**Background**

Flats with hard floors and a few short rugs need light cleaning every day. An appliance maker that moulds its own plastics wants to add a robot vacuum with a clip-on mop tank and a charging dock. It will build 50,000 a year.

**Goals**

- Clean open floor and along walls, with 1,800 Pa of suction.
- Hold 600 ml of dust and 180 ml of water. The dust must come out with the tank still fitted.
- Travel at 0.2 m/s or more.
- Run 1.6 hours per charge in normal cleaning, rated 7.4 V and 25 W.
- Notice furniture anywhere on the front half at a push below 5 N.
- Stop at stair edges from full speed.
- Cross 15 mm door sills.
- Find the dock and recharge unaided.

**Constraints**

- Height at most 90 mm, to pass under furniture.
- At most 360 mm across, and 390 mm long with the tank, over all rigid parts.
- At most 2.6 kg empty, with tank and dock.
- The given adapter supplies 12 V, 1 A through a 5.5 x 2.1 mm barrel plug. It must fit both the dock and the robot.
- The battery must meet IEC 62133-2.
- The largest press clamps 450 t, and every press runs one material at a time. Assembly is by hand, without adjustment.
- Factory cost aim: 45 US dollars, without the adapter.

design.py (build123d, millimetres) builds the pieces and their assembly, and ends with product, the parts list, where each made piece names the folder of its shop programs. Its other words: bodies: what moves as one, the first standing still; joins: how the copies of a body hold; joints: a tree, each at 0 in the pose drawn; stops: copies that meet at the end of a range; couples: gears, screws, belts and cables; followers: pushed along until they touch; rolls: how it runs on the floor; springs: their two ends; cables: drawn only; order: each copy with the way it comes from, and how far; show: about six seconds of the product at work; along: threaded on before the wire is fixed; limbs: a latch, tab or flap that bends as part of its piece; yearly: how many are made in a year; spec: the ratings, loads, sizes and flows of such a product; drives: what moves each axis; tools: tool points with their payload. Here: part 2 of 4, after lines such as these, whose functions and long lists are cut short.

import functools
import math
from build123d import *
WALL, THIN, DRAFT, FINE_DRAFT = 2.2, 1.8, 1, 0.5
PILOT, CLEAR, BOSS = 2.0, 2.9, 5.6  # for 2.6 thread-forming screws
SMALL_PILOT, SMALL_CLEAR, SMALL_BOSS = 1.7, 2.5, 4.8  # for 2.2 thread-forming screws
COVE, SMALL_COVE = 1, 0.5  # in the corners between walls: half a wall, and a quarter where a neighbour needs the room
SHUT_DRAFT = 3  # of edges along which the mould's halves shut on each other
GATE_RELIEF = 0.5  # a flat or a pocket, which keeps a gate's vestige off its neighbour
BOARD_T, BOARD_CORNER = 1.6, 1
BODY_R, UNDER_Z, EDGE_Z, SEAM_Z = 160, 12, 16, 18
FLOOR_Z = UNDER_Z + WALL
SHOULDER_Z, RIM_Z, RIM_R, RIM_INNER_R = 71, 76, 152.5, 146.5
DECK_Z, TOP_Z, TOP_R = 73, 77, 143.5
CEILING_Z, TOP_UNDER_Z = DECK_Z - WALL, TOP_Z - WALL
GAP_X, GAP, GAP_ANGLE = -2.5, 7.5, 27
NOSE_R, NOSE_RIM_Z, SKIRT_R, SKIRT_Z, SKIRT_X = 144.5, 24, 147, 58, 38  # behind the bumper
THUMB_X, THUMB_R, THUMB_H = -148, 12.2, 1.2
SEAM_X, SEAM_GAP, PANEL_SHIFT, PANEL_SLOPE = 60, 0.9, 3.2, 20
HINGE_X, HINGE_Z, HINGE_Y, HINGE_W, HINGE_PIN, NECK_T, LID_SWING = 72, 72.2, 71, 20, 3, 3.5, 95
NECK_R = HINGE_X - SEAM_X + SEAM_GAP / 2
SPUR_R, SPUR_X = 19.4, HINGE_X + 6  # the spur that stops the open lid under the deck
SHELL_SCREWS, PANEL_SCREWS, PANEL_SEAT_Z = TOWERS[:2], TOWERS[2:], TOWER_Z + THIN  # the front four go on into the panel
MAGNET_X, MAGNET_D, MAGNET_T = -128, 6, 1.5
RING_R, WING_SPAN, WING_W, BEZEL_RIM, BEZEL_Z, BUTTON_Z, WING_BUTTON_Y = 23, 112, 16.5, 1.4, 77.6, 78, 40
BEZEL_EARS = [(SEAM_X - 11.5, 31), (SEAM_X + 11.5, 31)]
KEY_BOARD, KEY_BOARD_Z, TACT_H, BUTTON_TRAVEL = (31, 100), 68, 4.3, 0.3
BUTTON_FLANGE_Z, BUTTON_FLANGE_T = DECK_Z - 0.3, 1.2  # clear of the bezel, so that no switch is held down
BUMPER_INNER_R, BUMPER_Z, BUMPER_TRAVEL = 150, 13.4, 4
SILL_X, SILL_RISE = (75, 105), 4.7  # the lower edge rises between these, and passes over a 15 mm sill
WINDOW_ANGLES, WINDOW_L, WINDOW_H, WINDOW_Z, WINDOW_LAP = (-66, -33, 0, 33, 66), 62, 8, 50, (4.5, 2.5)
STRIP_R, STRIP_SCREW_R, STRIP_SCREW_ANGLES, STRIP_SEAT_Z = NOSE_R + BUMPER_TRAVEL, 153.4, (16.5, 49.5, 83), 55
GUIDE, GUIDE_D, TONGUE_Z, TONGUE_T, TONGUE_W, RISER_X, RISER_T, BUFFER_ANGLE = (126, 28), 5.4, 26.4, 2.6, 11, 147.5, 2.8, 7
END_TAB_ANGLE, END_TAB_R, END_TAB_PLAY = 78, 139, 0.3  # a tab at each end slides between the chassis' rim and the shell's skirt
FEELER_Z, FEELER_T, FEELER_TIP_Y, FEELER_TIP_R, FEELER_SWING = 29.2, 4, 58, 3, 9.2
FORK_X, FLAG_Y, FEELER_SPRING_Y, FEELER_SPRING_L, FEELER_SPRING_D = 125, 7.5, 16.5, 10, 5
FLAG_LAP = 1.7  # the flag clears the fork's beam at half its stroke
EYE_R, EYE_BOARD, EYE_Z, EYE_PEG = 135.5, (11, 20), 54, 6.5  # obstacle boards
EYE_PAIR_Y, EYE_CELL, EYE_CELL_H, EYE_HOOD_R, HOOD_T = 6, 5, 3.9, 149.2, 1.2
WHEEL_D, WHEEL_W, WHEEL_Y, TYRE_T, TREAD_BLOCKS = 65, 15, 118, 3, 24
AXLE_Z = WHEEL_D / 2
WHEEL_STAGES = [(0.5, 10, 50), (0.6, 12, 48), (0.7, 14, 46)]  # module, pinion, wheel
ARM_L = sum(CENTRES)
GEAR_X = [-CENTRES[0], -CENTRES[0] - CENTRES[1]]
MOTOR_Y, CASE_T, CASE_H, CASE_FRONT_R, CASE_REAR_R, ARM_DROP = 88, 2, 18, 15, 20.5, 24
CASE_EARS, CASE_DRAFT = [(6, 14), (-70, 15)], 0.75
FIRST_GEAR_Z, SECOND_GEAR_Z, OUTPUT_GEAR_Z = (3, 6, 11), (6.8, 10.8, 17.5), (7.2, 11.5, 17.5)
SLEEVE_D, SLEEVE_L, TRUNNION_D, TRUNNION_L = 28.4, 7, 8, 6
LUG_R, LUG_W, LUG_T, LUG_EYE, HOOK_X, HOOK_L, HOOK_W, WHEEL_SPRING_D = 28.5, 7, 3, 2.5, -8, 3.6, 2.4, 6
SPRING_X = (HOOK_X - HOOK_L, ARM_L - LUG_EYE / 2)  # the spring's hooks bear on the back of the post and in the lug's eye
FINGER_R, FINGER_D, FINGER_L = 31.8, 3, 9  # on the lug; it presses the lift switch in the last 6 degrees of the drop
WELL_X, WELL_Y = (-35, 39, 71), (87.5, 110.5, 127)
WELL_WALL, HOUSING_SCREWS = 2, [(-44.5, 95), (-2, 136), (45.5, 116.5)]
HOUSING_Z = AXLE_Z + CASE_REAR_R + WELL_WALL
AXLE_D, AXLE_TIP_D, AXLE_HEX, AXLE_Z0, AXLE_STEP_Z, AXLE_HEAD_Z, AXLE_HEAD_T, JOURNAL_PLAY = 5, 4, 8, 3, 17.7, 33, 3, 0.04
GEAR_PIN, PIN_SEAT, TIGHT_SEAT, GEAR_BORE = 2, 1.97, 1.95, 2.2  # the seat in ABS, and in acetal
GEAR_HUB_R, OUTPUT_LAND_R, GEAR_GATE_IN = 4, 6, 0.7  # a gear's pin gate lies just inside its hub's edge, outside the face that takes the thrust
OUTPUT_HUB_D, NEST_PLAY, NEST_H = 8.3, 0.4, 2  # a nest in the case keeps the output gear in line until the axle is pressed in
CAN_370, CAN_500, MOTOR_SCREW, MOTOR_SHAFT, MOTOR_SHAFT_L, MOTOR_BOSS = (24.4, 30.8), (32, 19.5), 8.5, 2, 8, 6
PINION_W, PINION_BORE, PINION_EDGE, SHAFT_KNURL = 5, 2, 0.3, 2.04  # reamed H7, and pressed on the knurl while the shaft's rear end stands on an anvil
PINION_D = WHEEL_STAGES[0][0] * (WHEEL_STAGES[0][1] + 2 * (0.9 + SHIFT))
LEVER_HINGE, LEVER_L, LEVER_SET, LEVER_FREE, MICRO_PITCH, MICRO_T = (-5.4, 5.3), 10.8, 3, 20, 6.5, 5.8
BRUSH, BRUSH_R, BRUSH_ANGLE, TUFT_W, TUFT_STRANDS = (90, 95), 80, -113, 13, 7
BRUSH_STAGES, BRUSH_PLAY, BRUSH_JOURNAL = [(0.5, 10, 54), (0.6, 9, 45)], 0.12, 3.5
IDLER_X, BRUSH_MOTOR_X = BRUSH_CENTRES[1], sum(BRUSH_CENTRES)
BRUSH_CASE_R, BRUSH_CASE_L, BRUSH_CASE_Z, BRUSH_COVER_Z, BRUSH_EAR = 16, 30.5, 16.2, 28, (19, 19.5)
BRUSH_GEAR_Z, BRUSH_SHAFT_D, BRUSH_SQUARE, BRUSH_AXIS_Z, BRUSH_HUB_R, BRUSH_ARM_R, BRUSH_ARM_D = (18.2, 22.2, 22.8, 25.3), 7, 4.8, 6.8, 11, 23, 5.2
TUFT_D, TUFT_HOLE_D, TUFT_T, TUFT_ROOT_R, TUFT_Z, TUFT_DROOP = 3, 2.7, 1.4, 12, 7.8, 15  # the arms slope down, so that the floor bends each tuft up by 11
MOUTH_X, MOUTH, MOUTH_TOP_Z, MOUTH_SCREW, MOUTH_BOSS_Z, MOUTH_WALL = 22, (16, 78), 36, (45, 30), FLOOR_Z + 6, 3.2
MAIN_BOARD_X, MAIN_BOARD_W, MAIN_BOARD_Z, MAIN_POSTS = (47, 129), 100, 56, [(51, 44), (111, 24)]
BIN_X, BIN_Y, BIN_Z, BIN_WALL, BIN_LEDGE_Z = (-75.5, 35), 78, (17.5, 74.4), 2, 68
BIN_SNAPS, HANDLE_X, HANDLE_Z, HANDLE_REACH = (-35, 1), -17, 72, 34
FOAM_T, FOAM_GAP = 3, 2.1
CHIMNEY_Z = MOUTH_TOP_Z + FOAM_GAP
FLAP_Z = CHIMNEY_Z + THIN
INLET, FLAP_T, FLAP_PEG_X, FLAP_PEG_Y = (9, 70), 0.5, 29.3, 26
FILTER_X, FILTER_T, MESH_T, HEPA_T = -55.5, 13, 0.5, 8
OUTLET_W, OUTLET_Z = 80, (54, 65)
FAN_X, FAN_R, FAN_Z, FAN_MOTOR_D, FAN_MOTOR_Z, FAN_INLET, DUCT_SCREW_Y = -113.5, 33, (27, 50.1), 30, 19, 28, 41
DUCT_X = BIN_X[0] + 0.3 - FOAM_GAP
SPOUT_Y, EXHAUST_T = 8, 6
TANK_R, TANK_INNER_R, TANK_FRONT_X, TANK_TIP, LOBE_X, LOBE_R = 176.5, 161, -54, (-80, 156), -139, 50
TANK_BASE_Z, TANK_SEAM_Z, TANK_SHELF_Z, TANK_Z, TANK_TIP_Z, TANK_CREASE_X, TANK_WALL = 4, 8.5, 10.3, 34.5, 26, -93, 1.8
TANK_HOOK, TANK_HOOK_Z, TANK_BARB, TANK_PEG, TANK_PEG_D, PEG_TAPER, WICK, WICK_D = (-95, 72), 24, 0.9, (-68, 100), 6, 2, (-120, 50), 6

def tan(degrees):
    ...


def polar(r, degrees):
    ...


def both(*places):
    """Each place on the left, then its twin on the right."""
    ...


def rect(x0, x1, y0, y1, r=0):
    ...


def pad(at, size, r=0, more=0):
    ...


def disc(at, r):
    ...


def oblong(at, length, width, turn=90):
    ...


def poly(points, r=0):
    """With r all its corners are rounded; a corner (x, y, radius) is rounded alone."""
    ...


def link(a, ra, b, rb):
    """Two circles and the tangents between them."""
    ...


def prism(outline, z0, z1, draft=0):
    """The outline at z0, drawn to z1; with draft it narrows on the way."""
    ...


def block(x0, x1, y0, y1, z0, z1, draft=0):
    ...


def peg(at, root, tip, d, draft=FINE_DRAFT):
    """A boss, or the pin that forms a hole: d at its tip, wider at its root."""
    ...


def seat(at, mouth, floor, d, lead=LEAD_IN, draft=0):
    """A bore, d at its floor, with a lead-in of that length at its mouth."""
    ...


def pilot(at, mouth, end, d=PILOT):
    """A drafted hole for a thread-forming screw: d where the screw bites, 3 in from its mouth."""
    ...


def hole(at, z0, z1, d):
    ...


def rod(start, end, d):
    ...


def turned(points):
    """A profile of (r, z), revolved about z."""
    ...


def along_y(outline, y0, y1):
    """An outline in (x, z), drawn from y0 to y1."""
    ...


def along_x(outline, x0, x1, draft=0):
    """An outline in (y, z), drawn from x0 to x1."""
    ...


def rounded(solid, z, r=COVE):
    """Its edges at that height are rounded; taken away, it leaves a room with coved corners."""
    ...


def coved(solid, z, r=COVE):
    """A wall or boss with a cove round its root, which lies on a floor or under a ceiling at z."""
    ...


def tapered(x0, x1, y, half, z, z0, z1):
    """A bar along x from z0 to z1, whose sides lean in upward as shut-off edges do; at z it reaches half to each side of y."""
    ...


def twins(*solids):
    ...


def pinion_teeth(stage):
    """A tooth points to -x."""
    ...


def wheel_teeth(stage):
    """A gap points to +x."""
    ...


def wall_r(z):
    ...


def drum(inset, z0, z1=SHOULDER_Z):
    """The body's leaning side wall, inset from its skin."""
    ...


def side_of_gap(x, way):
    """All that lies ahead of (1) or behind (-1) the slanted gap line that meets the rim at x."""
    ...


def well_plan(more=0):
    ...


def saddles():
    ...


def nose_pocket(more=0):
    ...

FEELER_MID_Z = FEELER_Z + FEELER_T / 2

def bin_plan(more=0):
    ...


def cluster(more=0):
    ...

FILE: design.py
@functools.cache
def make_obstacle_hood():  # black, under its board: two cells that open forward, and the screw's head between them
    top, front, (x, _) = EYE_Z - BOARD_T, EYE_HOOD_R - EYE_R, EYE_BOARD
    inner, outer, floor, back = EYE_PAIR_Y - EYE_CELL / 2, EYE_PAIR_Y + EYE_CELL / 2, top - EYE_CELL_H, 1.5 - x / 2
    with BuildPart() as hood:
        add(block(back, front, -outer - HOOD_T, outer + HOOD_T, floor - HOOD_T, top, FINE_DRAFT))
        add(twins(block(x / 2 + 0.1, front - 0.1, inner - HOOD_T, inner - 0.1, top, EYE_Z + 1)))  # these stand before the board's edge, and clock the hood
        add([*eye_cells(), block(back + HOOD_T, front - HOOD_T, HOOD_T - inner - 0.05, inner - HOOD_T + 0.05, floor - HOOD_T, top - HOOD_T, FINE_DRAFT), hole((0, 0), floor, top, SMALL_CLEAR)], mode=Mode.SUBTRACT)
    return hood.part


def eye_cells():
    top = EYE_Z - BOARD_T
    cell = block(-EYE_BOARD[0], EYE_HOOD_R - EYE_R + 1, EYE_PAIR_Y - EYE_CELL / 2, EYE_PAIR_Y + EYE_CELL / 2, top, top - EYE_CELL_H, SHUT_DRAFT)
    return twins(rounded(cell, top - EYE_CELL_H, HOOD_T / 2))


def top_plate(side):
    """The round top, ahead of (1) or behind (-1) the seam, with its rounded edge and the notch for the bezel."""
    with BuildPart() as plate:
        add(hole((0, 0), TOP_UNDER_Z, TOP_Z, 2 * TOP_R))
        fillet(plate.edges().sort_by(Axis.Z)[-1], 0.6)
        add([block(SEAM_X + side * SEAM_GAP / 2, -side * 200, -200, 200, DECK_Z, TOP_Z), prism(cluster(0.2 if side > 0 else 0.7), DECK_Z, TOP_Z)], mode=Mode.SUBTRACT)
    return plate.part


def edge_rim():
    return turned([(TOP_R - 1.8, DECK_Z), (TOP_R - 0.1, DECK_Z), (TOP_R, TOP_UNDER_Z), (TOP_R - 1.9, TOP_UNDER_Z)])


def neck_band(low=HINGE_Z - SPUR_R - 1):
    """The left hinge neck lies between its sides, and is HINGE_W wide under the lid."""
    return block(HINGE_X - NECK_R - NECK_T - 3, SPUR_X + 2, HINGE_Y - HINGE_W / 2, HINGE_Y + HINGE_W / 2, TOP_UNDER_Z, low, SHUT_DRAFT)


@functools.cache
def make_lid():
    pivot, outer = (HINGE_X, HINGE_Z), NECK_R + NECK_T
    ball = (THUMB_R ** 2 + THUMB_H ** 2) / (2 * THUMB_H)
    root, tip = (Vector(pivot) + Vector(-r, CEILING_Z - HINGE_Z).rotate(Axis.Z, LID_SWING) for r in (outer - 1, SPUR_R))
    with BuildSketch() as neck:  # goose-neck hinge arm
        add(disc(pivot, outer) - disc(pivot, NECK_R))
        add(rect(HINGE_X - 20, HINGE_X, HINGE_Z - 20, HINGE_Z), mode=Mode.INTERSECT)
        add(poly([(HINGE_X - outer, HINGE_Z), (HINGE_X - NECK_R, HINGE_Z), (HINGE_X - NECK_R, TOP_UNDER_Z), (HINGE_X - outer - 0.1, TOP_UNDER_Z)]))
        add(poly([(HINGE_X - HINGE_PIN / 2, HINGE_Z), (HINGE_X - HINGE_PIN / 2 - (NECK_R + 1) * tan(FINE_DRAFT), HINGE_Z - NECK_R - 1), (HINGE_X, HINGE_Z - outer), (HINGE_X + 2.4, HINGE_Z - outer), (HINGE_X + HINGE_PIN / 2, HINGE_Z)]))
        add([rect(HINGE_X, SPUR_X, HINGE_Z - outer, HINGE_Z - NECK_R), poly([(root.X, root.Y), (tip.X, tip.Y), (SPUR_X, tip.Y), (SPUR_X, root.Y)])])  # foot and spur
        add(poly([(SPUR_X, TOP_UNDER_Z), (SPUR_X - (TOP_UNDER_Z - tip.Y + 1) * tan(FINE_DRAFT), tip.Y - 1), (SPUR_X + 1, tip.Y - 1)]), mode=Mode.SUBTRACT)
        add(disc(pivot, HINGE_PIN / 2))
    with BuildSketch(Plane.XZ) as thumb:
        with BuildLine():
            RadiusArc((THUMB_R, TOP_Z), (0, TOP_Z + THUMB_H), -ball)
            Polyline((0, TOP_Z + THUMB_H), (0, TOP_Z - 1), (THUMB_R, TOP_Z - 1), (THUMB_R, TOP_Z))
        make_face()
    with BuildPart() as lid:
        add(top_plate(-1))
        add((Pos(THUMB_X, 0, 0) * Solid.revolve(thumb.sketch.faces()[0], 360, Axis.Z)) & hole((0, 0), TOP_UNDER_Z, TOP_Z + 2, 2 * TOP_R - 0.4))
        add(edge_rim() - [block(SEAM_X - 10, 200, -200, 200, DECK_Z, TOP_Z), block(-200, -100, -THUMB_R, THUMB_R, DECK_Z, TOP_Z)])
        add(twins(along_y(neck.sketch, 0, 100) & neck_band(), rod((HINGE_X, HINGE_Y - HINGE_W / 2 - 4, HINGE_Z), (HINGE_X, HINGE_Y + HINGE_W / 2 + 4, HINGE_Z), HINGE_PIN - 0.1)))
        add([*twins(block(-95, 45, 91.4, 92.6, TOP_UNDER_Z, DECK_Z + 0.3, DRAFT)), block(-85.6, -84.4, -92, 92, TOP_UNDER_Z, DECK_Z + 0.3, DRAFT),
             *twins(prism(pad((BIN_X[1] - 1, 45), (2.6, 8)), TOP_UNDER_Z, BIN_Z[1] + 0.05)),
             hole((MAGNET_X, 0), TOP_UNDER_Z - MAGNET_T, TOP_UNDER_Z, MAGNET_D + 2.5) - hole((MAGNET_X, 0), DECK_Z, TOP_UNDER_Z, MAGNET_D + 0.1)])  # ribs, pads that keep the bin on its gasket, and magnet seat
    return lid.part


def neck_relief():
    """Room under the panel's edge for the open lid's left neck"""
    return prism(pad((SEAM_X + 3, HINGE_Y), (8, HINGE_W + 1.2)), TOP_UNDER_Z, TOP_UNDER_Z + 0.4)


@functools.cache
def make_front_panel():
    with BuildPart() as panel:
        add(top_plate(1))
        add(edge_rim() & block(SEAM_X + SEAM_GAP / 2, 200, -200, 200, DECK_Z, TOP_Z))
        add(Solid.make_cone(TOP_R - 0.2 + 5 / tan(PANEL_SLOPE), TOP_R - 0.2 - 1 / tan(PANEL_SLOPE), 6, Plane((-PANEL_SHIFT, 0, TOP_Z - 5))), mode=Mode.INTERSECT)  # crescent bevel
        add(along_y(poly([(SEAM_X, TOP_Z - 0.85), (SEAM_X + 1.85, TOP_Z + 1), (SEAM_X, TOP_Z + 1)]), -200, 200), mode=Mode.SUBTRACT)
        add([*[peg(p, TOP_UNDER_Z, PANEL_SEAT_Z, BOSS) for p in both(*PANEL_SCREWS)],
             *twins(*[prism(pad((HINGE_X, HINGE_Y + s * (HINGE_W / 2 + 2.5)), (6, 1.6)), TOP_UNDER_Z, HINGE_Z + HINGE_PIN / 2 + 0.1) for s in (1, -1)])])  # bosses and hinge keepers
        add([*[pilot(p, PANEL_SEAT_Z, TOP_UNDER_Z) for p in both(*PANEL_SCREWS)], *twins(neck_relief())], mode=Mode.SUBTRACT)
    return panel.part


def wing(more=0):
    """The left side button's opening in the bezel."""
    with BuildSketch() as opening:
        add(oblong((SEAM_X, 0), WING_SPAN - 2 * (BEZEL_RIM - more), WING_W - 2 * (BEZEL_RIM - more)) & rect(0, 100, 0, 100))
        add(disc((SEAM_X, 0), RING_R - more), mode=Mode.SUBTRACT)
        fillet(opening.vertices().sort_by(Axis.Y)[:2], 0.9)
    return opening.sketch


@functools.cache
def make_bezel():
    with BuildPart() as bezel:
        add(prism(cluster(), DECK_Z, BEZEL_Z, DRAFT))
        add([prism(disc(p, SMALL_BOSS / 2 + 1.5), DECK_Z, DECK_Z + 1.5) for p in both(*BEZEL_EARS)])  # ears under lid and panel
        add([peg(p, DECK_Z, KEY_BOARD_Z, SMALL_BOSS) for p in both(*BEZEL_EARS)])
        add([prism(disc((SEAM_X, 0), RING_R - BEZEL_RIM), DECK_Z, BEZEL_Z, -DRAFT), *twins(prism(wing(), DECK_Z, BEZEL_Z, -DRAFT)),
             *[pilot(p, KEY_BOARD_Z, DECK_Z + 1.5, SMALL_PILOT) for p in both(*BEZEL_EARS)]], mode=Mode.SUBTRACT)
    return bezel.part


def button(opening, top, edge, stem):
    """A hollow cap with a flange under the bezel and a stem that rests on its switch."""
    flange = opening(0.6)
    with BuildPart() as cap:
        add(prism(opening(-0.2), BUTTON_FLANGE_Z, top, DRAFT))
        fillet(cap.faces().sort_by(Axis.Z)[-1].edges(), edge)
        add(prism(flange & rect(0, 100, -100, flange.bounding_box().max.Y - GATE_RELIEF), BUTTON_FLANGE_Z - BUTTON_FLANGE_T, BUTTON_FLANGE_Z))
        add(rounded(prism(opening(-1.5), BUTTON_FLANGE_Z - BUTTON_FLANGE_T, top - 1.6, DRAFT), top - 1.6, SMALL_COVE), mode=Mode.SUBTRACT)
        add(peg(stem, top - 1.6, KEY_BOARD_Z + TACT_H, 2.6))
    return cap.part


@functools.cache
def make_centre_button():
    return button(lambda more: disc((SEAM_X, 0), RING_R - BEZEL_RIM + more), BUTTON_Z, 1.2, (SEAM_X, 0))


@functools.cache
def make_side_button():
    return button(wing, BEZEL_Z, 0.6, (SEAM_X, WING_BUTTON_Y))


# ---------------------------------------------------------------- bumper
def under_edge(z):
    """All that lies under an edge which is level at z along the sides, and higher round the nose."""
    return along_y(poly([(-50, -30), (-50, z), (SILL_X[0], z), (SILL_X[1], z + SILL_RISE), (200, z + SILL_RISE), (200, -30)]), -200, 200)


@functools.cache
def bumper_blank():
    half = turned([(0, BUMPER_Z), (wall_r(BUMPER_Z), BUMPER_Z), (wall_r(SHOULDER_Z), SHOULDER_Z), (RIM_R, RIM_Z), (0, RIM_Z)]) & prism(side_of_gap(GAP_X + GAP, 1), BUMPER_Z, TOP_Z, FINE_DRAFT)
    return half - under_edge(BUMPER_Z)


def window_cut(angle):
    """The opening at that angle runs along x or y, whichever is nearer, as the mould's slides do."""
    slide, r = 90 * round(angle / 90), wall_r(WINDOW_Z)
    ends = [polar(r, angle - slide + s * math.degrees(math.asin(WINDOW_L / 2 / r)))[1] for s in (-1, 1)]
    return Rot(0, 0, slide) * along_x(oblong((sum(ends) / 2, WINDOW_Z), ends[1] - ends[0], WINDOW_H, 0), 100, 200)


def window_pane(longer, higher):
    return along_x(oblong((0, WINDOW_Z), WINDOW_L + 2 * longer, WINDOW_H + 2 * higher, 0), 148, 170)


STRIP_SCREWS = both(*[polar(STRIP_SCREW_R, a) for a in STRIP_SCREW_ANGLES])


@functools.cache
def make_bumper():
    with BuildPart() as bumper:
        add(bumper_blank())
        add(turned([(0, BUMPER_Z), (wall_r(BUMPER_Z) - WALL, BUMPER_Z), (wall_r(70) - WALL, 70, COVE), (RIM_R - 0.7, RIM_Z - WALL, COVE), (BUMPER_INNER_R, RIM_Z - WALL), (BUMPER_INNER_R, RIM_Z), (0, RIM_Z)]), mode=Mode.SUBTRACT)
        add([(Rot(0, 0, s * a) * (peg((STRIP_SCREW_R, 0), RIM_Z, STRIP_SEAT_Z, SMALL_BOSS - 0.2) + block(STRIP_SCREW_R + 1.5, BODY_R, -0.8, 0.8, RIM_Z, STRIP_SEAT_Z, FINE_DRAFT)))
             & turned([(0, BUMPER_Z), (wall_r(BUMPER_Z) - 1, BUMPER_Z), (wall_r(SHOULDER_Z) - 1, SHOULDER_Z - 0.5), (RIM_R - 0.3, RIM_Z - 1), (0, RIM_Z - 1)]) for a in STRIP_SCREW_ANGLES for s in (1, -1)])  # bosses
        add([*[pilot(p, STRIP_SEAT_Z, SHOULDER_Z, SMALL_PILOT) for p in STRIP_SCREWS], *map(window_cut, WINDOW_ANGLES)], mode=Mode.SUBTRACT)
    return bumper.part


WINDOW_PLACE = Location(Plane((BODY_R, 0, WINDOW_Z), x_dir=(0, 1, 0), z_dir=(1, 0, 0)))


@functools.cache
def make_bumper_window():  # faces +z
    flat = WINDOW_PLACE.inverse()
    with BuildPart() as window:
        add(flat * ((window_pane(*WINDOW_LAP) & drum(WALL, SEAM_Z)) - drum(WALL + 1.3, SEAM_Z)))
        add(flat * ((window_pane(-3.2, -0.15) & drum(WALL - 0.9, SEAM_Z)) - drum(WALL + 0.5, SEAM_Z)))
    return window.part


END_TAB_PLACE = Rot(0, 0, END_TAB_ANGLE)


@functools.cache
def make_bumper_strip():
    z0, (x, y), w = BUMPER_Z - THIN, GUIDE, TONGUE_W / 2
    notches = [Pos(BUMPER_TRAVEL - 1, 0) * nose_pocket(1.2), *[disc(p, BRUSH_CASE_R + 0.5) for p in both((BRUSH[0] + BUMPER_TRAVEL, BRUSH[1]))]]
    with BuildPart() as strip:
        add(prism((disc((0, 0), BODY_R - 0.05) - disc((0, 0), STRIP_R) - notches) & side_of_gap(GAP_X + GAP, 1), z0, NOSE_RIM_Z) & under_edge(BUMPER_Z))
        add([Rot(0, 0, k * BUFFER_ANGLE) * block(STRIP_R, BODY_R - WALL - 0.3, -1, 1, BUMPER_Z, NOSE_RIM_Z - 1, FINE_DRAFT) for k in (-1, 1)])  # buffers: a knock goes straight into the chassis' nose
        add([peg(p, BUMPER_Z, STRIP_SEAT_Z, 6.8) for p in STRIP_SCREWS])
        # two slotted tongues at the nose, and a tab at each end
        add(twins(riser(RISER_X, y, TONGUE_Z), prism(rect(x, RISER_X + 1, y - w + 0.2, y + w - 0.2) + disc(GUIDE, w - 0.2), TONGUE_Z, TONGUE_Z + TONGUE_T),
                  END_TAB_PLACE * riser(STRIP_R + 0.2, 0, NOSE_RIM_Z), END_TAB_PLACE * block(END_TAB_R, STRIP_R + 1.2, 0.2 - w, w - 0.2, NOSE_RIM_Z, NOSE_RIM_Z + TONGUE_T)))
        add([under_edge(z0), *tongue_shadows(), *twins(prism(oblong((x + BUMPER_TRAVEL / 2 + 0.2, y), BUMPER_TRAVEL + GUIDE_D + 0.6, GUIDE_D + 0.5, 0), TONGUE_Z, TONGUE_Z + TONGUE_T)),
             *[s for p in STRIP_SCREWS for s in (peg(p, z0, STRIP_SEAT_Z - THIN, 4.5), hole(p, STRIP_SEAT_Z - THIN, STRIP_SEAT_Z, SMALL_CLEAR))]], mode=Mode.SUBTRACT)
    return strip.part


def riser(x, y, z):
    """The post that carries a tongue or tab whose underside lies at z."""
    return block(x, x + RISER_T, y - TONGUE_W, y + TONGUE_W, BUMPER_Z, z + TONGUE_T, FINE_DRAFT) & tapered(x - 1, x + RISER_T + 1, y, TONGUE_W / 2, z, 5, z + TONGUE_T)


def tongue_shadows():
    """The room under each tongue and tab, which the mould's steel fills."""
    under = lambda tip, x, z, y: along_y(poly([(tip - 3, 5), (x + 0.6, 5), (x + 0.2, z), (tip - 1, z)]), y - TONGUE_W, y + TONGUE_W) & tapered(tip - 3, x + 1, y, TONGUE_W / 2, z, 5, z)
    return twins(under(GUIDE[0] - TONGUE_W / 2, RISER_X, TONGUE_Z, GUIDE[1]), END_TAB_PLACE * under(END_TAB_R, STRIP_R + 0.2, NOSE_RIM_Z, 0))


FEELER_TIP_X = math.sqrt((wall_r(FEELER_Z + FEELER_T) - WALL - FEELER_TIP_R) ** 2 - FEELER_TIP_Y ** 2)


@functools.cache
def make_left_bumper_arm():
    x, top, flag_x = GUIDE[0], FEELER_Z + FEELER_T, FORK_X - FLAG_LAP - 0.1
    with BuildPart() as arm:
        outline = Sketch() + [disc(GUIDE, 4.8), link(GUIDE, 2, (FEELER_TIP_X, FEELER_TIP_Y), 1.6), disc((FEELER_TIP_X, FEELER_TIP_Y), FEELER_TIP_R), rect(x - 2, x + 2, FLAG_Y - 2, GUIDE[1]), rect(flag_x - 0.2, x, FLAG_Y - 2, FLAG_Y + 2)]
        add([prism(outline, FEELER_MID_Z, top), prism(outline, FEELER_MID_Z, FEELER_Z)])
        add([rod((x, FEELER_SPRING_Y, FEELER_MID_Z), (x + 5, FEELER_SPRING_Y, FEELER_MID_Z), FEELER_SPRING_D - 1.6), block(flag_x, x + 1, FLAG_Y - 1, FLAG_Y + 1, top, MAIN_BOARD_Z - 5, FINE_DRAFT)])
        add([hole(GUIDE, FEELER_Z, top, GUIDE_D + 0.35), hole((FEELER_TIP_X, FEELER_TIP_Y), FEELER_Z, top, 2.5)], mode=Mode.SUBTRACT)
    return arm.part


def mirrored(part, plane=Plane.XZ):
    with BuildPart() as twin:
        add(part)
        mirror(about=plane, mode=Mode.REPLACE)
    return twin.part


@functools.cache
def make_right_bumper_arm():
    return mirrored(make_left_bumper_arm())


def coil(outer, wire, length):  # a ring, or the room that a coil spring takes
    with BuildPart() as spring:
        add(hole((0, 0), 0, length, outer) - hole((0, 0), 0, length, outer - 2 * wire))
    return spring.part


BUMPER_SPRING = dict(wire=0.4, outer=FEELER_SPRING_D, active_coils=7, free_length=17, fitted_length=FEELER_SPRING_L, ends="closed")
WHEEL_SPRING = dict(wire=0.7, outer=WHEEL_SPRING_D, active_coils=42, free_length=40.5, fitted_length=SPRING_X[1] - SPRING_X[0], initial_tension=2, ends="hooks")  # lengths inside the hooks; 6 N at the tyre
CONTACT_SPRING = dict(wire=0.35, outer=4, active_coils=6, free_length=10, fitted_length=8.5, ends="closed")


def make_bumper_spring():
    return coil(BUMPER_SPRING["outer"], BUMPER_SPRING["wire"], BUMPER_SPRING["fitted_length"])


def make_wheel_spring():
    return coil(WHEEL_SPRING["outer"], WHEEL_SPRING["wire"], WHEEL_SPRING["fitted_length"])


def make_contact_spring():
    return coil(CONTACT_SPRING["outer"], CONTACT_SPRING["wire"], CONTACT_SPRING["fitted_length"])


# ---------------------------------------------------------------- wheel modules
# Arm pieces stand on the motor's face, z along its shaft, the axle at x = -ARM_L. Pins and bushes are shut in between case, gears and cover.
AXLE_AT, GEAR_PINS = (-ARM_L, 0), [(x, 0) for x in GEAR_X]
COVER_TOP = CASE_H + CASE_T
WHEEL_MID = WHEEL_Y - MOTOR_Y
LUG_Y, SPRING_Z = MOTOR_Y + LUG_T / 2, AXLE_Z + LUG_R
LEVER_TIP = Vector(LEVER_HINGE) + Vector(polar(LEVER_L, LEVER_SET))
FINGER_DROPPED = Vector(ARM_L, AXLE_Z) + Vector(polar(FINGER_R, 90 + ARM_DROP))
MICRO_AT, MICRO_Z = (FINGER_DROPPED.X - FINGER_D / 2 - LEVER_TIP.Y - 0.2, MOTOR_Y + FINGER_L - 2 + LEVER_TIP.X), HOUSING_Z + 3.6
MICRO_PEG, MICRO_SCREW = ((MICRO_AT[0], MICRO_AT[1] + s * MICRO_PITCH / 2) for s in (-1, 1))


def case_plan(more=0):
    return link((0, 0), CASE_FRONT_R + more, AXLE_AT, CASE_REAR_R + more)

@functools.cache
def make_right_gearcase():
    first, second = GEAR_PINS
    with BuildPart() as case:
        add([prism(case_plan(), 0, CASE_H, CASE_DRAFT), *[peg(p, 0, CASE_H, SMALL_BOSS + 0.2, CASE_DRAFT) for p in both(*CASE_EARS)]])
        add(rounded(prism(case_plan(-CASE_T), CASE_T, CASE_H, -CASE_DRAFT), CASE_T), mode=Mode.SUBTRACT)
        add([coved(peg((0, 0), 0, -SLEEVE_L, SLEEVE_D - 0.2, DRAFT), 0, SMALL_COVE) - rounded(seat((0, 0), -SLEEVE_L, 0, CAN_370[0] + 0.2, draft=DRAFT), 0),
             prism(rect(-LUG_W / 2, LUG_W / 2, CASE_FRONT_R - 1.5, FINGER_R + 2, 1), 0, LUG_T), peg((0, FINGER_R), LUG_T, FINGER_L, FINGER_D),
             peg(first, CASE_T, FIRST_GEAR_Z[0] - 0.2, 5), peg(second, CASE_T, SECOND_GEAR_Z[0] - 0.2, 4.6), peg(AXLE_AT, CASE_T, AXLE_Z0 + 4 + NEST_H, 11.4, DRAFT)])
        add(seat(AXLE_AT, AXLE_Z0 + 4 + NEST_H, AXLE_Z0 + 4, OUTPUT_HUB_D + NEST_PLAY, draft=2 * DRAFT), mode=Mode.SUBTRACT)
        add([hole((0, 0), 0, CASE_T, MOTOR_BOSS + 0.1), *[hole(p, 0, CASE_T, 2.2) for p in both((0, MOTOR_SCREW))], hole((0, LUG_R), 0, LUG_T, LUG_EYE),
             seat(first, FIRST_GEAR_Z[0] - 0.2, 1, PIN_SEAT), seat(second, SECOND_GEAR_Z[0] - 0.2, 1, PIN_SEAT, 2), seat(AXLE_AT, AXLE_Z0 + 4, AXLE_Z0, 7.93, 1.2), hole(AXLE_AT, CASE_T - 0.5, AXLE_Z0, 6),
             *[pilot(p, CASE_H, CASE_T + 1, SMALL_PILOT) for p in both(*CASE_EARS)]], mode=Mode.SUBTRACT)
    return case.part


@functools.cache
def make_left_gearcase():
    return mirrored(make_right_gearcase())


@functools.cache
def make_gearcase_cover():
    first, second = GEAR_PINS
    with BuildPart() as cover:
        add(prism(case_plan(-CASE_H * tan(CASE_DRAFT)) + [disc(p, SMALL_BOSS / 2 + 0.1) for p in both(*CASE_EARS)], CASE_H, COVER_TOP))
        add([prism(case_plan(-CASE_T) - case_plan(-CASE_T - 1), CASE_H, CASE_H - 0.4), peg(first, CASE_H, FIRST_GEAR_Z[2] + 0.2, 4.6, DRAFT), peg(second, CASE_H, SECOND_GEAR_Z[2] + 0.2, 4.6),
             peg(AXLE_AT, COVER_TOP, CASE_H + 6.2, 12.6), peg((0, 0), COVER_TOP, COVER_TOP + 2.2, TRUNNION_D + 3), peg((0, 0), COVER_TOP, COVER_TOP + TRUNNION_L, TRUNNION_D - 0.15, DRAFT)])
        add([seat(first, FIRST_GEAR_Z[2] + 0.2, CASE_H + 1.05, GEAR_PIN + 0.05, draft=FINE_DRAFT), seat(second, SECOND_GEAR_Z[2] + 0.2, CASE_H + 1.05, GEAR_PIN + 0.05),
             seat(AXLE_AT, CASE_H, CASE_H + 5, 8.93, 2.2), hole(AXLE_AT, CASE_H + 5, CASE_H + 7, AXLE_D + 1), hole(AXLE_AT, CASE_H, CASE_H + GATE_RELIEF, 2 * OUTPUT_LAND_R + 0.5),
             peg((0, 0), COVER_TOP + TRUNNION_L, COVER_TOP, TRUNNION_D - 3.2), *[hole(p, CASE_H, COVER_TOP, SMALL_CLEAR) for p in both(*CASE_EARS)]], mode=Mode.SUBTRACT)
    return cover.part


@functools.cache
def make_pinion():
    with BuildPart() as pinion:
        add(prism(pinion_teeth(WHEEL_STAGES[0]), 0, PINION_W))
        add(seat((0, 0), 0, PINION_W, PINION_BORE), mode=Mode.SUBTRACT)
        add(turned([(PINION_D / 2 - PINION_EDGE, 0), (PINION_D / 2 + PINION_EDGE, 0), (PINION_D / 2 + PINION_EDGE, 2 * PINION_EDGE)]), mode=Mode.SUBTRACT)
    return pinion.part


def recess(z0, z1, r0, r1):
    """A ring that cores out a gear's web, open at z0."""
    lean = abs(z1 - z0) * tan(3)
    return turned([(r0, z0), (r1, z0), (r1 - lean, z1), (r0 + lean, z1)])


def compound_gear(wheel, pinion, z0, z1, z2, bore=GEAR_BORE):
    """A wheel from z0 to z1, and the next stage's pinion from there to z2."""
    with BuildPart() as gears:
        add([prism(wheel_teeth(wheel), z0, z1), prism(pinion_teeth(pinion), z1, z2)])
        add([seat((0, 0), z0, z2, bore), recess(z0, z1 + math.copysign(1.6, z0 - z1), GEAR_HUB_R, wheel[0] * (wheel[2] / 2 - 1.6) - 1.5)], mode=Mode.SUBTRACT)
    return gears.part


@functools.cache
def make_first_gear():
    return compound_gear(*WHEEL_STAGES[:2], *FIRST_GEAR_Z)


@functools.cache
def make_second_gear():
    return compound_gear(*WHEEL_STAGES[1:], *SECOND_GEAR_Z)


@functools.cache
def make_output_gear():
    hub, z0, z1 = OUTPUT_GEAR_Z
    with BuildPart() as output:
        add([prism(wheel_teeth(WHEEL_STAGES[2]), z0, z1), peg((0, 0), z0, hub, OUTPUT_HUB_D), hole((0, 0), z1, z1 + 0.2, 2 * OUTPUT_LAND_R)])
        add([seat((0, 0), z1 + 0.2, hub, AXLE_TIP_D - 0.1, 3.5), recess(z0, z0 + 2, 4.4, 12.8), recess(z1, z1 - 2, OUTPUT_LAND_R, 12.8)], mode=Mode.SUBTRACT)
    return output.part


def hexagon(flats):
    with BuildSketch() as outline:
        RegularPolygon(flats / 2, 6, major_radius=False)
    return outline.sketch


@functools.cache
def make_axle():  # knurled where the output gear grips it
    tip, shank = (AXLE_TIP_D - JOURNAL_PLAY) / 2, (AXLE_D - JOURNAL_PLAY) / 2
    with BuildPart() as axle:
        add(turned([(0, AXLE_Z0), (tip - 0.3, AXLE_Z0), (tip, AXLE_Z0 + 0.5), (tip, AXLE_STEP_Z), (shank, AXLE_STEP_Z + 1), (shank, AXLE_HEAD_Z), (0, AXLE_HEAD_Z)]))
        add(prism(hexagon(AXLE_HEX), AXLE_HEAD_Z, AXLE_HEAD_Z + AXLE_HEAD_T))
    return axle.part


HUB_R = WHEEL_D / 2 - TYRE_T


@functools.cache
def make_wheel_hub():  # about the wheel's middle plane
    w, head = WHEEL_W / 2, AXLE_HEAD_Z - WHEEL_MID
    with BuildPart() as hub:
        add(turned([(0, -5.5), (4.5, -5.5), (4.6, -1, SMALL_COVE), (HUB_R - 2.1, -1, COVE), (HUB_R - 1.9, -w), (HUB_R - 0.15, -w), (HUB_R, -1), (HUB_R + 0.8, -0.8), (HUB_R + 0.8, 0.8), (HUB_R, 1), (HUB_R - 0.15, w),
                    (HUB_R - 1.9, w), (HUB_R - 2.1, 1, COVE), (6.3, 1, SMALL_COVE), (6.2, w - 0.5), (0, w - 0.5)]))
        add([Rot(0, 0, 60 * k) * block(5.5, HUB_R - 1.2, -0.7, 0.7, 1, w - 1.5, DRAFT) for k in range(6)])
        add([seat((0, 0), head, -w, AXLE_D - 0.1, 0.6), prism(hexagon(AXLE_HEX + 0.05), head, w, -DRAFT)], mode=Mode.SUBTRACT)
    return hub.part


@functools.cache
def make_tyre():
    r, w, pitch = WHEEL_D / 2, WHEEL_W / 2, 360 / TREAD_BLOCKS
    with BuildPart() as tyre:
        add(turned([(HUB_R - 0.15, -w), (r - 0.8, -w), (r - 0.05, -w + 1), (r, 0), (r - 0.05, w - 1), (r - 0.8, w), (HUB_R - 0.15, w), (HUB_R, 1), (HUB_R + 0.8, 0.8), (HUB_R + 0.8, -0.8), (HUB_R, -1)]))
        add([Rot(0, 0, pitch * (k + side / 4)) * block(r - 1.3, r + 1, -1.4, 1.4, side * w, 0, DRAFT) for k in range(TREAD_BLOCKS) for side in (1, -1)], mode=Mode.SUBTRACT)
    return tyre.part


def housing_form(more):
    """The room round arm and wheel, or with more its outside."""
    arch = along_y(disc((0, AXLE_Z), WHEEL_D / 2 + 2 + more), WELL_Y[1] - 5, WELL_Y[2] + 5) & block(-50, 50, WELL_Y[1] - 1 - more, WELL_Y[2] + more, AXLE_Z, DECK_Z, FINE_DRAFT)
    arch = arch.fillet(COVE, arch.edges().filter_by(GeomType.ELLIPSE))
    roof = HOUSING_Z - WELL_WALL + more
    return rounded(prism(well_plan(more), AXLE_Z, roof, FINE_DRAFT), roof, SMALL_COVE) + (arch & block(-50, 50, 0, 150, HOUSING_Z - 4, DECK_Z))


def hook_window():
    """The room under the spring's hook, which the mould fills through the roof."""
    x, z0, z1 = HOOK_X - HOOK_L, HOUSING_Z - 3, SPRING_Z + 1
    side = poly([(x - 3.2 - (z1 - z0) * tan(SHUT_DRAFT), z0), (x + (z1 - z0) * tan(FINE_DRAFT), z0), (x, z1), (x - 3.2, z1)])
    return along_y(side, LUG_Y - 5, LUG_Y + 5) & tapered(x - 5, x + 1, LUG_Y, HOOK_W / 2, z1, z0, z1)


@functools.cache
def make_left_wheel_housing():
    slot_x = ARM_L - (HOUSING_Z - AXLE_Z) * tan(ARM_DROP) - LUG_W / 2 / math.cos(math.radians(ARM_DROP))  # the lug stops here
    with BuildPart() as housing:
        add(housing_form(WELL_WALL))
        add([prism(link(p, 3.5, q, 3.5), AXLE_Z, AXLE_Z + WELL_WALL) for p, q in zip(HOUSING_SCREWS, [(-33, 95), (-2, 125), (37, 116.5)])])
        add([block(HOOK_X - HOOK_L - 1, HOOK_X, LUG_Y - 5, LUG_Y + 5, HOUSING_Z, SPRING_Z + 4, FINE_DRAFT) & tapered(HOOK_X - HOOK_L - 1, HOOK_X, LUG_Y, HOOK_W / 2, SPRING_Z + 1, HOUSING_Z, SPRING_Z + 4),
             block(HOOK_X - HOOK_L - 3, HOOK_X - 2, LUG_Y - HOOK_W / 2, LUG_Y + HOOK_W / 2, SPRING_Z + 1, SPRING_Z + 4),
             block(HOOK_X - 1, HOOK_X + 5, LUG_Y - HOOK_W / 2, LUG_Y + HOOK_W / 2, HOUSING_Z, SPRING_Z - WHEEL_SPRING_D / 2 - 0.5, DRAFT)])  # the spring's post, with its hook and buttress
        add([peg(MICRO_PEG, HOUSING_Z, MICRO_Z, 3.2), peg(MICRO_PEG, MICRO_Z, MICRO_Z + 3, 1.9), peg(MICRO_SCREW, HOUSING_Z, MICRO_Z, 4.4)])
        add([housing_form(0), *saddles(), *[hole(p, AXLE_Z, AXLE_Z + WELL_WALL, CLEAR) for p in HOUSING_SCREWS]], mode=Mode.SUBTRACT)
        add([block(slot_x, ARM_L + LUG_W / 2 + 1, MOTOR_Y - 0.3, MOTOR_Y + LUG_T + 0.6, HOUSING_Z - WELL_WALL - SMALL_COVE, HOUSING_Z), hook_window(),
             block(ARM_L - FINGER_D, ARM_L + FINGER_D, LUG_Y, MOTOR_Y + FINGER_L + 0.6, HOUSING_Z - WELL_WALL, HOUSING_Z), pilot(MICRO_SCREW, MICRO_Z, HOUSING_Z - WELL_WALL, 1.6)], mode=Mode.SUBTRACT)
    return housing.part


@functools.cache
def make_right_wheel_housing():
    return mirrored(make_left_wheel_housing())


# ---------------------------------------------------------------- side brushes
# Drive pieces stand about the brush's axis, the motor towards +x.
BRUSH_MOTOR_Z = BRUSH_COVER_Z + THIN


def brush_plan(more=0):
    return link((0, 0), BRUSH_CASE_R + more, (BRUSH_CASE_L, 0), BRUSH_CASE_R + more)


def brush_flange():
    return brush_plan() + oblong((BRUSH_EAR[0], 0), 2 * BRUSH_EAR[1] + 6, 6)


@functools.cache
def make_brush_case():
    floor, idler = BRUSH_GEAR_Z[0] - 0.4, (IDLER_X, 0)
    with BuildPart() as case:
        add([prism(brush_plan(), BRUSH_COVER_Z - 2, BRUSH_CASE_Z, DRAFT), prism(brush_flange(), BRUSH_COVER_Z - 2, BRUSH_COVER_Z)])
        add(rounded(prism(brush_plan(-1.5), BRUSH_COVER_Z, floor, DRAFT), floor, SMALL_COVE), mode=Mode.SUBTRACT)
        add([peg((0, 0), BRUSH_CASE_Z, UNDER_Z, BRUSH_SHAFT_D + 3.8, DRAFT), peg(idler, BRUSH_CASE_Z, FLOOR_Z, 4.4), hole((0, 0), floor, floor + 0.3, BRUSH_SHAFT_D + 3.8), hole(idler, floor, floor + 0.3, 4.4)])
        add([seat((0, 0), floor + 0.3, UNDER_Z, BRUSH_SHAFT_D - 0.03 + BRUSH_PLAY, draft=FINE_DRAFT), seat(idler, floor + 0.3, BRUSH_CASE_Z, TIGHT_SEAT),
             *[hole(p, BRUSH_COVER_Z - 2, BRUSH_COVER_Z, CLEAR) for p in both(BRUSH_EAR)]], mode=Mode.SUBTRACT)
    return case.part


@functools.cache
def make_brush_cover():
    low, motor = BRUSH_GEAR_Z[3] + 0.3, (BRUSH_MOTOR_X, 0)
    with BuildPart() as cover:
        add([prism(brush_flange(), BRUSH_COVER_Z, BRUSH_MOTOR_Z), prism(brush_plan(-1.7) - brush_plan(-2.8), BRUSH_COVER_Z, BRUSH_COVER_Z - 1.2)])
        add([peg((0, 0), BRUSH_COVER_Z, low, 6.4), peg((IDLER_X, 0), BRUSH_COVER_Z, low, 4.6)])
        add([seat((0, 0), low, BRUSH_COVER_Z + 0.6, BRUSH_JOURNAL + 0.04 + BRUSH_PLAY), hole((0, 0), low, BRUSH_COVER_Z + 0.6 + GATE_RELIEF, BRUSH_JOURNAL - 1.5),
             seat((IDLER_X, 0), low, BRUSH_COVER_Z + 0.6, GEAR_PIN + 0.05), hole(motor, low, BRUSH_MOTOR_Z, MOTOR_BOSS + 0.1),
             *[hole(p, low, BRUSH_MOTOR_Z, 2.2) for p in both((BRUSH_MOTOR_X, MOTOR_SCREW))], *[hole(p, low, BRUSH_MOTOR_Z, CLEAR) for p in both(BRUSH_EAR)]], mode=Mode.SUBTRACT)
    return cover.part


@functools.cache
def make_brush_idler():
    return compound_gear(*BRUSH_STAGES, BRUSH_GEAR_Z[3], BRUSH_GEAR_Z[2], BRUSH_GEAR_Z[0], GEAR_PIN + BRUSH_PLAY)


@functools.cache
def make_brush_gear():
    z0, z1 = BRUSH_GEAR_Z[:2]
    with BuildPart() as output:
        add([prism(wheel_teeth(BRUSH_STAGES[1]), z0, z1), peg((0, 0), z0, UNDER_Z - 1, BRUSH_SHAFT_D - 0.05), peg((0, 0), z1, BRUSH_COVER_Z + 0.4, BRUSH_JOURNAL),
             prism(pad((0, 0), (BRUSH_SQUARE, BRUSH_SQUARE), 0.6), UNDER_Z - 1, BRUSH_AXIS_Z, FINE_DRAFT)])
        add([recess(z1, z0 + 1.8, 2.6, 11.2), pilot((0, 0), BRUSH_AXIS_Z, z0 + 2, SMALL_PILOT)], mode=Mode.SUBTRACT)
    return output.part


def arm_axis(r, side=1):
    """A point on the axis of a hub's arm."""
    return side * r, 0, TUFT_Z - (r - BRUSH_HUB_R) * tan(TUFT_DROOP)


def tuft_hole(side, tight=0):
    return rod(arm_axis(BRUSH_ARM_R, side), arm_axis(TUFT_ROOT_R, side), TUFT_HOLE_D + tight)


def brush_hub_blank():
    z, top, r = BRUSH_AXIS_Z, UNDER_Z - 1, BRUSH_HUB_R
    with BuildPart() as hub:
        add(turned([(0, z - 1.6), (r - 2, z - 1.6), (r - 1.9, 3.2), (r - 0.2, 3.2), (r, TUFT_Z), (r - 0.2, top - 0.2), (r - 1.9, top - 0.2), (r - 2, z), (4.6, z), (4.5, top), (0, top)]))
        add([rod(arm_axis(r - 1.2, s), arm_axis(BRUSH_ARM_R, s), BRUSH_ARM_D) for s in (1, -1)])
        add([hole((0, 0), 0, z, SMALL_CLEAR), prism(pad((0, 0), (BRUSH_SQUARE, BRUSH_SQUARE), 0.5, 0.05), top, z, FINE_DRAFT)], mode=Mode.SUBTRACT)
    return hub.part


@functools.cache
def make_brush_hub():  # the square drives it, and the screw only keeps it on
    with BuildPart() as hub:
        add(brush_hub_blank())
        add([tuft_hole(1), tuft_hole(-1)], mode=Mode.SUBTRACT)
    return hub.part


def make_bristle_tuft():
    reach, strand, droop = BRUSH_R - BRUSH_ARM_R, TUFT_W / TUFT_STRANDS, math.radians(TUFT_DROOP)
    bend = (arm_axis(BRUSH_ARM_R)[2] - TUFT_T / 2) / (1 - math.cos(droop))
    touch = BRUSH_ARM_R + bend * math.sin(droop)
    with BuildSketch() as fan:
        Polygon((0.7, -1.2), (reach, -TUFT_W / 2), (reach, TUFT_W / 2), (0.7, 1.2), align=None)
        for y in [strand * (k - TUFT_STRANDS / 2) for k in range(1, TUFT_STRANDS)]:
            Polygon((reach * 0.4, y * 0.5), (reach, y - 0.3), (reach, y + 0.3), align=None, mode=Mode.SUBTRACT)
    with BuildSketch() as side:
        add(disc((touch, bend + TUFT_T / 2), bend + TUFT_T / 2) - disc((touch, bend + TUFT_T / 2), bend - TUFT_T / 2))
        add(rect(BRUSH_ARM_R, touch, -1, TUFT_Z), mode=Mode.INTERSECT)
        add(rect(touch, BRUSH_R + 1, 0, TUFT_T))
    with BuildPart() as tuft:
        add([tuft_hole(1, 0.15), rod(arm_axis(BRUSH_ARM_R), arm_axis(BRUSH_ARM_R + 2), TUFT_D)])
        add(along_y(side.sketch, -TUFT_W, TUFT_W) & Pos(BRUSH_ARM_R, 0, 0) * prism(fan.sketch, -1, TUFT_Z))
    return tuft.part


@functools.cache
def make_felt_washer():
    return coil(BRUSH_SHAFT_D + 6.4, 3.1, 1.2)


# ---------------------------------------------------------------- bin and air path
FILTER_Z = (BIN_Z[0] + THIN, BIN_LEDGE_Z)
BIN_COVER_Z = BIN_LEDGE_Z + THIN
EAR_Y = (BIN_Y - 3.4, BIN_Y - 1.6)  # the cover's ears, in which the handle turns
HANDLE_Y, BARB_Z = EAR_Y[0] - 0.2, BIN_COVER_Z - 0.65


def bin_inside(z):
    """Half the bin's inner width at a height."""
    return BIN_Y - BIN_WALL - (BIN_Z[1] - z) * tan(DRAFT)


def bin_side_cuts():
    """Snap windows in the left wall."""
    return [block(x - 5, x + 5, BIN_Y - 1.6, BIN_Y + 30, BIN_LEDGE_Z, BIN_COVER_Z - 0.15) for x in BIN_SNAPS]


def ear_hole():
    return rod((HANDLE_X, EAR_Y[0], HANDLE_Z), (HANDLE_X, BIN_Y + 30, HANDLE_Z), GEAR_BORE)


def outlet(more=0):
    return rect(-OUTLET_W / 2 - more, OUTLET_W / 2 + more, OUTLET_Z[0] - more, OUTLET_Z[1] + more, 1 + more / 2)


@functools.cache
def make_dust_bin():
    z0, z1 = BIN_Z
    rib_y, middle = bin_inside(z0) - 4.5, sum(FILTER_Z) / 2
    rib_roots = both(*[(FILTER_X + x, bin_inside(middle)) for x in (0, 2, -FILTER_T)], (BIN_X[0] + BIN_WALL, rib_y + 1))
    with BuildPart() as dust_bin:
        add(prism(bin_plan(), z1, z0, DRAFT))
        add([rounded(prism(bin_plan(-BIN_WALL), z1, FILTER_Z[0], DRAFT), FILTER_Z[0]), prism(bin_plan(-1.2), z1, BIN_LEDGE_Z, DRAFT)], mode=Mode.SUBTRACT)
        add([coved(prism(rect(MOUTH_X - MOUTH[0] / 2 - 2.6, BIN_X[1] - 1.3, -MOUTH[1] / 2 - 2.6, MOUTH[1] / 2 + 2.6, 1), FILTER_Z[0], CHIMNEY_Z + THIN, FINE_DRAFT), FILTER_Z[0]) & prism(bin_plan(-0.5), z1, z0, DRAFT),
             *[hole(p, CHIMNEY_Z, CHIMNEY_Z + THIN + 3, 3.6) for p in both((FLAP_PEG_X, FLAP_PEG_Y))]])
        add([rib & prism(bin_plan(-1), z1, z0, DRAFT) for rib in twins(*[block(*x, rib_y, BIN_Y + 2, FILTER_Z[0], BIN_LEDGE_Z, FINE_DRAFT) for x in ((FILTER_X + 0.1, FILTER_X + 2.1), (BIN_X[0], FILTER_X - FILTER_T - 0.1))])])  # the filter slides in between these
        fillet([dust_bin.edges().sort_by_distance((*p, middle))[0] for p in rib_roots], COVE)
        add([rounded(prism(pad((MOUTH_X, 0), MOUTH, 3, 0.7), z0, CHIMNEY_Z, FINE_DRAFT), CHIMNEY_Z, SMALL_COVE), prism(pad((MOUTH_X, 0), INLET, 1.5), CHIMNEY_Z, CHIMNEY_Z + THIN),
             along_x(outlet(), BIN_X[0] - 1, BIN_X[0] + 3), *twins(*bin_side_cuts())], mode=Mode.SUBTRACT)
    return dust_bin.part


@functools.cache
def make_bin_cover():
    edge = BIN_Y - 1.45
    barb = poly([(edge - 1, BIN_LEDGE_Z), (edge, BIN_LEDGE_Z), (edge + 0.65, BARB_Z - 0.2), (edge + 0.65, BARB_Z), (edge, BIN_COVER_Z), (edge - 1, BIN_COVER_Z)])  # lets go at a firm pull
    with BuildPart() as cover:
        add(prism(bin_plan(-1.45), BIN_LEDGE_Z, BIN_COVER_Z))
        add(twins(*[along_x(barb, x - 4.5, x + 4.5) for x in BIN_SNAPS]))
        add([prism(rect(FILTER_X + 4, BIN_X[1] - 2.3, -edge + 0.85, edge - 0.85, 5.7) - rect(FILTER_X + 5.2, BIN_X[1] - 3.5, -edge + 2.05, edge - 2.05, 4.5), BIN_LEDGE_Z, BIN_LEDGE_Z - 2.5),
             block(BIN_X[1] - 7, BIN_X[1] - 5.4, -15, 15, BIN_COVER_Z, BIN_Z[1] - 0.2, DRAFT)])  # sealing lip and finger rib
        add(twins(along_y(poly([(HANDLE_X + x, z) for x, z in ((-4, BIN_COVER_Z), (4, BIN_COVER_Z), (2.5, BIN_Z[1]), (-2.5, BIN_Z[1]))]), *EAR_Y)))
        add(twins(ear_hole()), mode=Mode.SUBTRACT)
    return cover.part


@functools.cache
def make_bin_handle():  # about its pivot
    with BuildPart() as handle:
        add(prism(rect(-HANDLE_REACH, 20, -HANDLE_Y, HANDLE_Y, 14) - rect(-HANDLE_REACH + 8, 30, -HANDLE_Y + 7, HANDLE_Y - 7, 8) - rect(0, 40, -100, 100), -1.4, 1.4))
        add(twins(rod((0, HANDLE_Y - 7, 0), (0, HANDLE_Y, 0), 4.1), hole((4 - HANDLE_REACH, 30), 0, BIN_COVER_Z - HANDLE_Z, 3), hole((4 - HANDLE_REACH, 30), 0, HANDLE_Z - BIN_COVER_Z, 3)))
        add(twins(rod((0, HANDLE_Y - 7, 0), (0, HANDLE_Y, 0), TIGHT_SEAT)), mode=Mode.SUBTRACT)
    return handle.part


@functools.cache
def make_inlet_flap():
    with BuildPart() as flap:
        add(prism(rect(MOUTH_X - INLET[0] / 2 - 3, FLAP_PEG_X + 3, -INLET[1] / 2 - 3, INLET[1] / 2 + 3, 2), FLAP_Z, FLAP_Z + FLAP_T))
        add(twins(hole((FLAP_PEG_X, FLAP_PEG_Y), FLAP_Z, FLAP_Z + FLAP_T, 3)), mode=Mode.SUBTRACT)
    return flap.part


# Filter pieces lie with the dusty side down, x across the bin and y up.
FILTER_H = FILTER_Z[1] - FILTER_Z[0]
FILTER_PLACE = Location(Plane((FILTER_X, 0, FILTER_Z[0]), x_dir=(0, -1, 0), z_dir=(-1, 0, 0)))
GRID_T = 1.5


def filter_plan(inset, corner=0.6):
    """The frame's outline, which leaves room all round for its seal."""
    gap = FOAM_GAP + inset
    low, high = (bin_inside(z) - gap for z in FILTER_Z)
    return poly([(-low, gap), (low, gap), (high, FILTER_H - gap), (-high, FILTER_H - gap)], corner)


@functools.cache
def make_filter_frame():
    with BuildPart() as frame:
        add(prism(filter_plan(0), FILTER_T, 0, FINE_DRAFT))
        add(rounded(prism(filter_plan(1.5), FILTER_T, GRID_T, FINE_DRAFT), GRID_T, SMALL_COVE), mode=Mode.SUBTRACT)
        with BuildSketch():
            with Locations((0, FILTER_H / 2)):
                with GridLocations(23, 20.5, 6, 2):
                    RectangleRounded(20.5, 18, 2)
        extrude(amount=GRID_T, mode=Mode.SUBTRACT)
    return frame.part


def sheet(outline, t):
    with BuildPart() as cut:
        extrude(outline, t, dir=(0, 0, 1))
    return cut.part


def make_filter_seal():
    return sheet(filter_plan(-FOAM_T, 2.5) - filter_plan(0), FOAM_T)


def make_filter_mesh():
    return sheet(filter_plan(2.1), MESH_T)


def make_filter_foam():
    return sheet(filter_plan(1.6), FOAM_T)


def make_hepa_filter():
    with BuildPart() as hepa:
        add(prism(filter_plan(1.47), HEPA_T, 0, FINE_DRAFT))
        add([along_y(poly([(x - 1.8, HEPA_T), (x, 1), (x + 1.8, HEPA_T)]), 6, FILTER_H - 6) for x in range(-68, 69, 4)], mode=Mode.SUBTRACT)  # pleats
    return hepa.part


def make_mouth_gasket():
    return sheet(pad((0, 0), MOUTH, 3) - pad((0, 0), INLET, 1.5), FOAM_T)


def make_duct_gasket():
    return sheet(outlet(3.5) - outlet(), FOAM_T)


def make_blower_gasket():
    return coil(FAN_INLET + 12, 6, FOAM_T)


def duct_plan(more=0):
    x, y, r = DUCT_X + 2 * (more == 0), OUTLET_W / 2 + more, FAN_INLET / 2 + 7 + more
    return poly([(x, -y), (x, y), (DUCT_X - 12 - more / 3, y), (FAN_X - r / 2, r), (FAN_X - r, r / 2), (FAN_X - r, -r / 2), (FAN_X - r / 2, -r), (DUCT_X - 12 - more / 3, -y)])


def duct_ears():
    return oblong((FAN_X, 0), 2 * DUCT_SCREW_Y + 8, 8)


def rear_cove(wall, z0, z1):
    """Behind a cross wall of the duct, which leaves its plate at z0 and ends at z1."""
    return coved(wall & block(FAN_X, 0, -OUTLET_W, OUTLET_W, z0, z1), z0) & block(FAN_X, DUCT_X - 1, -OUTLET_W / 2, OUTLET_W / 2, z0, z1)


@functools.cache
def make_duct_floor():
    z = OUTLET_Z[0]
    apron = block(DUCT_X - 2.4, DUCT_X, -OUTLET_W / 2 - 6, OUTLET_W / 2 + 6, z, FLOOR_Z, FINE_DRAFT)
    with BuildPart() as floor:
        add(prism(duct_plan(THIN) + duct_ears(), z - THIN, z))
        add([apron, rear_cove(apron, z - THIN, FLOOR_Z)])  # the apron closes the bin well
        add([hole((FAN_X, 0), z - THIN, z, FAN_INLET), *[hole(p, z - THIN, z, CLEAR) for p in both((FAN_X, DUCT_SCREW_Y))]], mode=Mode.SUBTRACT)
    return floor.part


def duct_room():
    return rounded(prism(duct_plan(), *OUTLET_Z, SHUT_DRAFT), OUTLET_Z[1])


@functools.cache
def make_duct_hood():
    z0, z1 = OUTLET_Z
    flange = block(DUCT_X - 2, DUCT_X, -OUTLET_W / 2 - 6, OUTLET_W / 2 + 6, z0, z1 + 4.2, FINE_DRAFT)
    with BuildPart() as hood:
        add([prism(duct_plan(THIN), z0, z1 + THIN, SHUT_DRAFT), prism(duct_ears(), z0, z0 + THIN), flange, rear_cove(flange, z1 + THIN, z1 + 4)])
        add([duct_room(), *[hole(p, z0, z0 + THIN, CLEAR) for p in both((FAN_X, DUCT_SCREW_Y))]], mode=Mode.SUBTRACT)
    return hood.part


@functools.cache
def make_blower_mount():
    r = FAN_MOTOR_D / 2
    with BuildPart() as mount:
        add(turned([(r - 4, FLOOR_Z), (r + 3.1, FLOOR_Z), (r + 3.1, FAN_Z[0]), (r - 0.1, FAN_Z[0]), (r - 0.1, FAN_MOTOR_Z), (r - 4, FAN_MOTOR_Z)]))
    return mount.part


def make_exhaust_foam():
    return sheet(rect(SPOUT_Y - 2, FAN_R + 2, FAN_Z[0] - 2, FAN_Z[1] + 1, 2), EXHAUST_T)


# ---------------------------------------------------------------- water tank
@functools.cache
def tank_plan(inset=0):
    r, lobe, front, side = TANK_R - inset, LOBE_R - inset, TANK_FRONT_X - inset, TANK_TIP[1] - inset
    with BuildSketch() as plan:
        Circle(r)
        add(disc((LOBE_X, 0), lobe))
        add(rect(-200, front, -side, side), mode=Mode.INTERSECT)
        by_x = plan.vertices().filter_by(lambda v: abs(v.Y) > 1).sort_by(Axis.X)
        corners = [[(v.X, v.Y) for v in by_x[k:k + 2]] for k in (0, 2, 4)]
        for places, radius in zip(corners, (14 + inset, 35 - inset, 5.5 - inset)):
            fillet([v for v in plan.vertices() if any(math.dist((v.X, v.Y), p) < 0.01 for p in places)], radius)
    return plan.sketch


def tank_form(inset):
    """The tank's upper half, or with inset the water in it: a crescent round the body and a flat shelf under it."""
    with BuildPart() as form:
        add(prism(tank_plan(inset), TANK_SEAM_Z, TANK_Z + 1, DRAFT))
        slope = (TANK_Z - TANK_TIP_Z) / (TANK_FRONT_X - TANK_CREASE_X)
        add(along_y(poly([(-200, 0), (-200, TANK_Z - inset), (TANK_CREASE_X, TANK_Z - inset), (-40, TANK_Z - inset - slope * (-40 - TANK_CREASE_X)), (-40, 0)], 8), -200, 200), mode=Mode.INTERSECT)
        fillet([e for e in form.edges() if e.bounding_box().min.Z > TANK_TIP_Z - inset - 1 and not (e.bounding_box().size.Y > 200 and e.center().X < TANK_FRONT_X - 5)], COVE if inset else 1.2)
        body = peg((0, 0), TANK_Z - inset, TANK_SHELF_Z - inset, 2 * (TANK_INNER_R - 0.3 + inset), DRAFT)
        add(coved(body, TANK_Z - inset) if inset else rounded(body, TANK_SHELF_Z), mode=Mode.SUBTRACT)
    return form.part


# The barb's underside slopes at 45 degrees, so that a firm pull takes the tank off.
HOOK_FACE = [(TANK_HOOK[0] + 1.9 + x, z) for x, z in ((0, TANK_SHELF_Z), (0, TANK_HOOK_Z - 0.1), (TANK_BARB, TANK_HOOK_Z - 0.1 + TANK_BARB))]
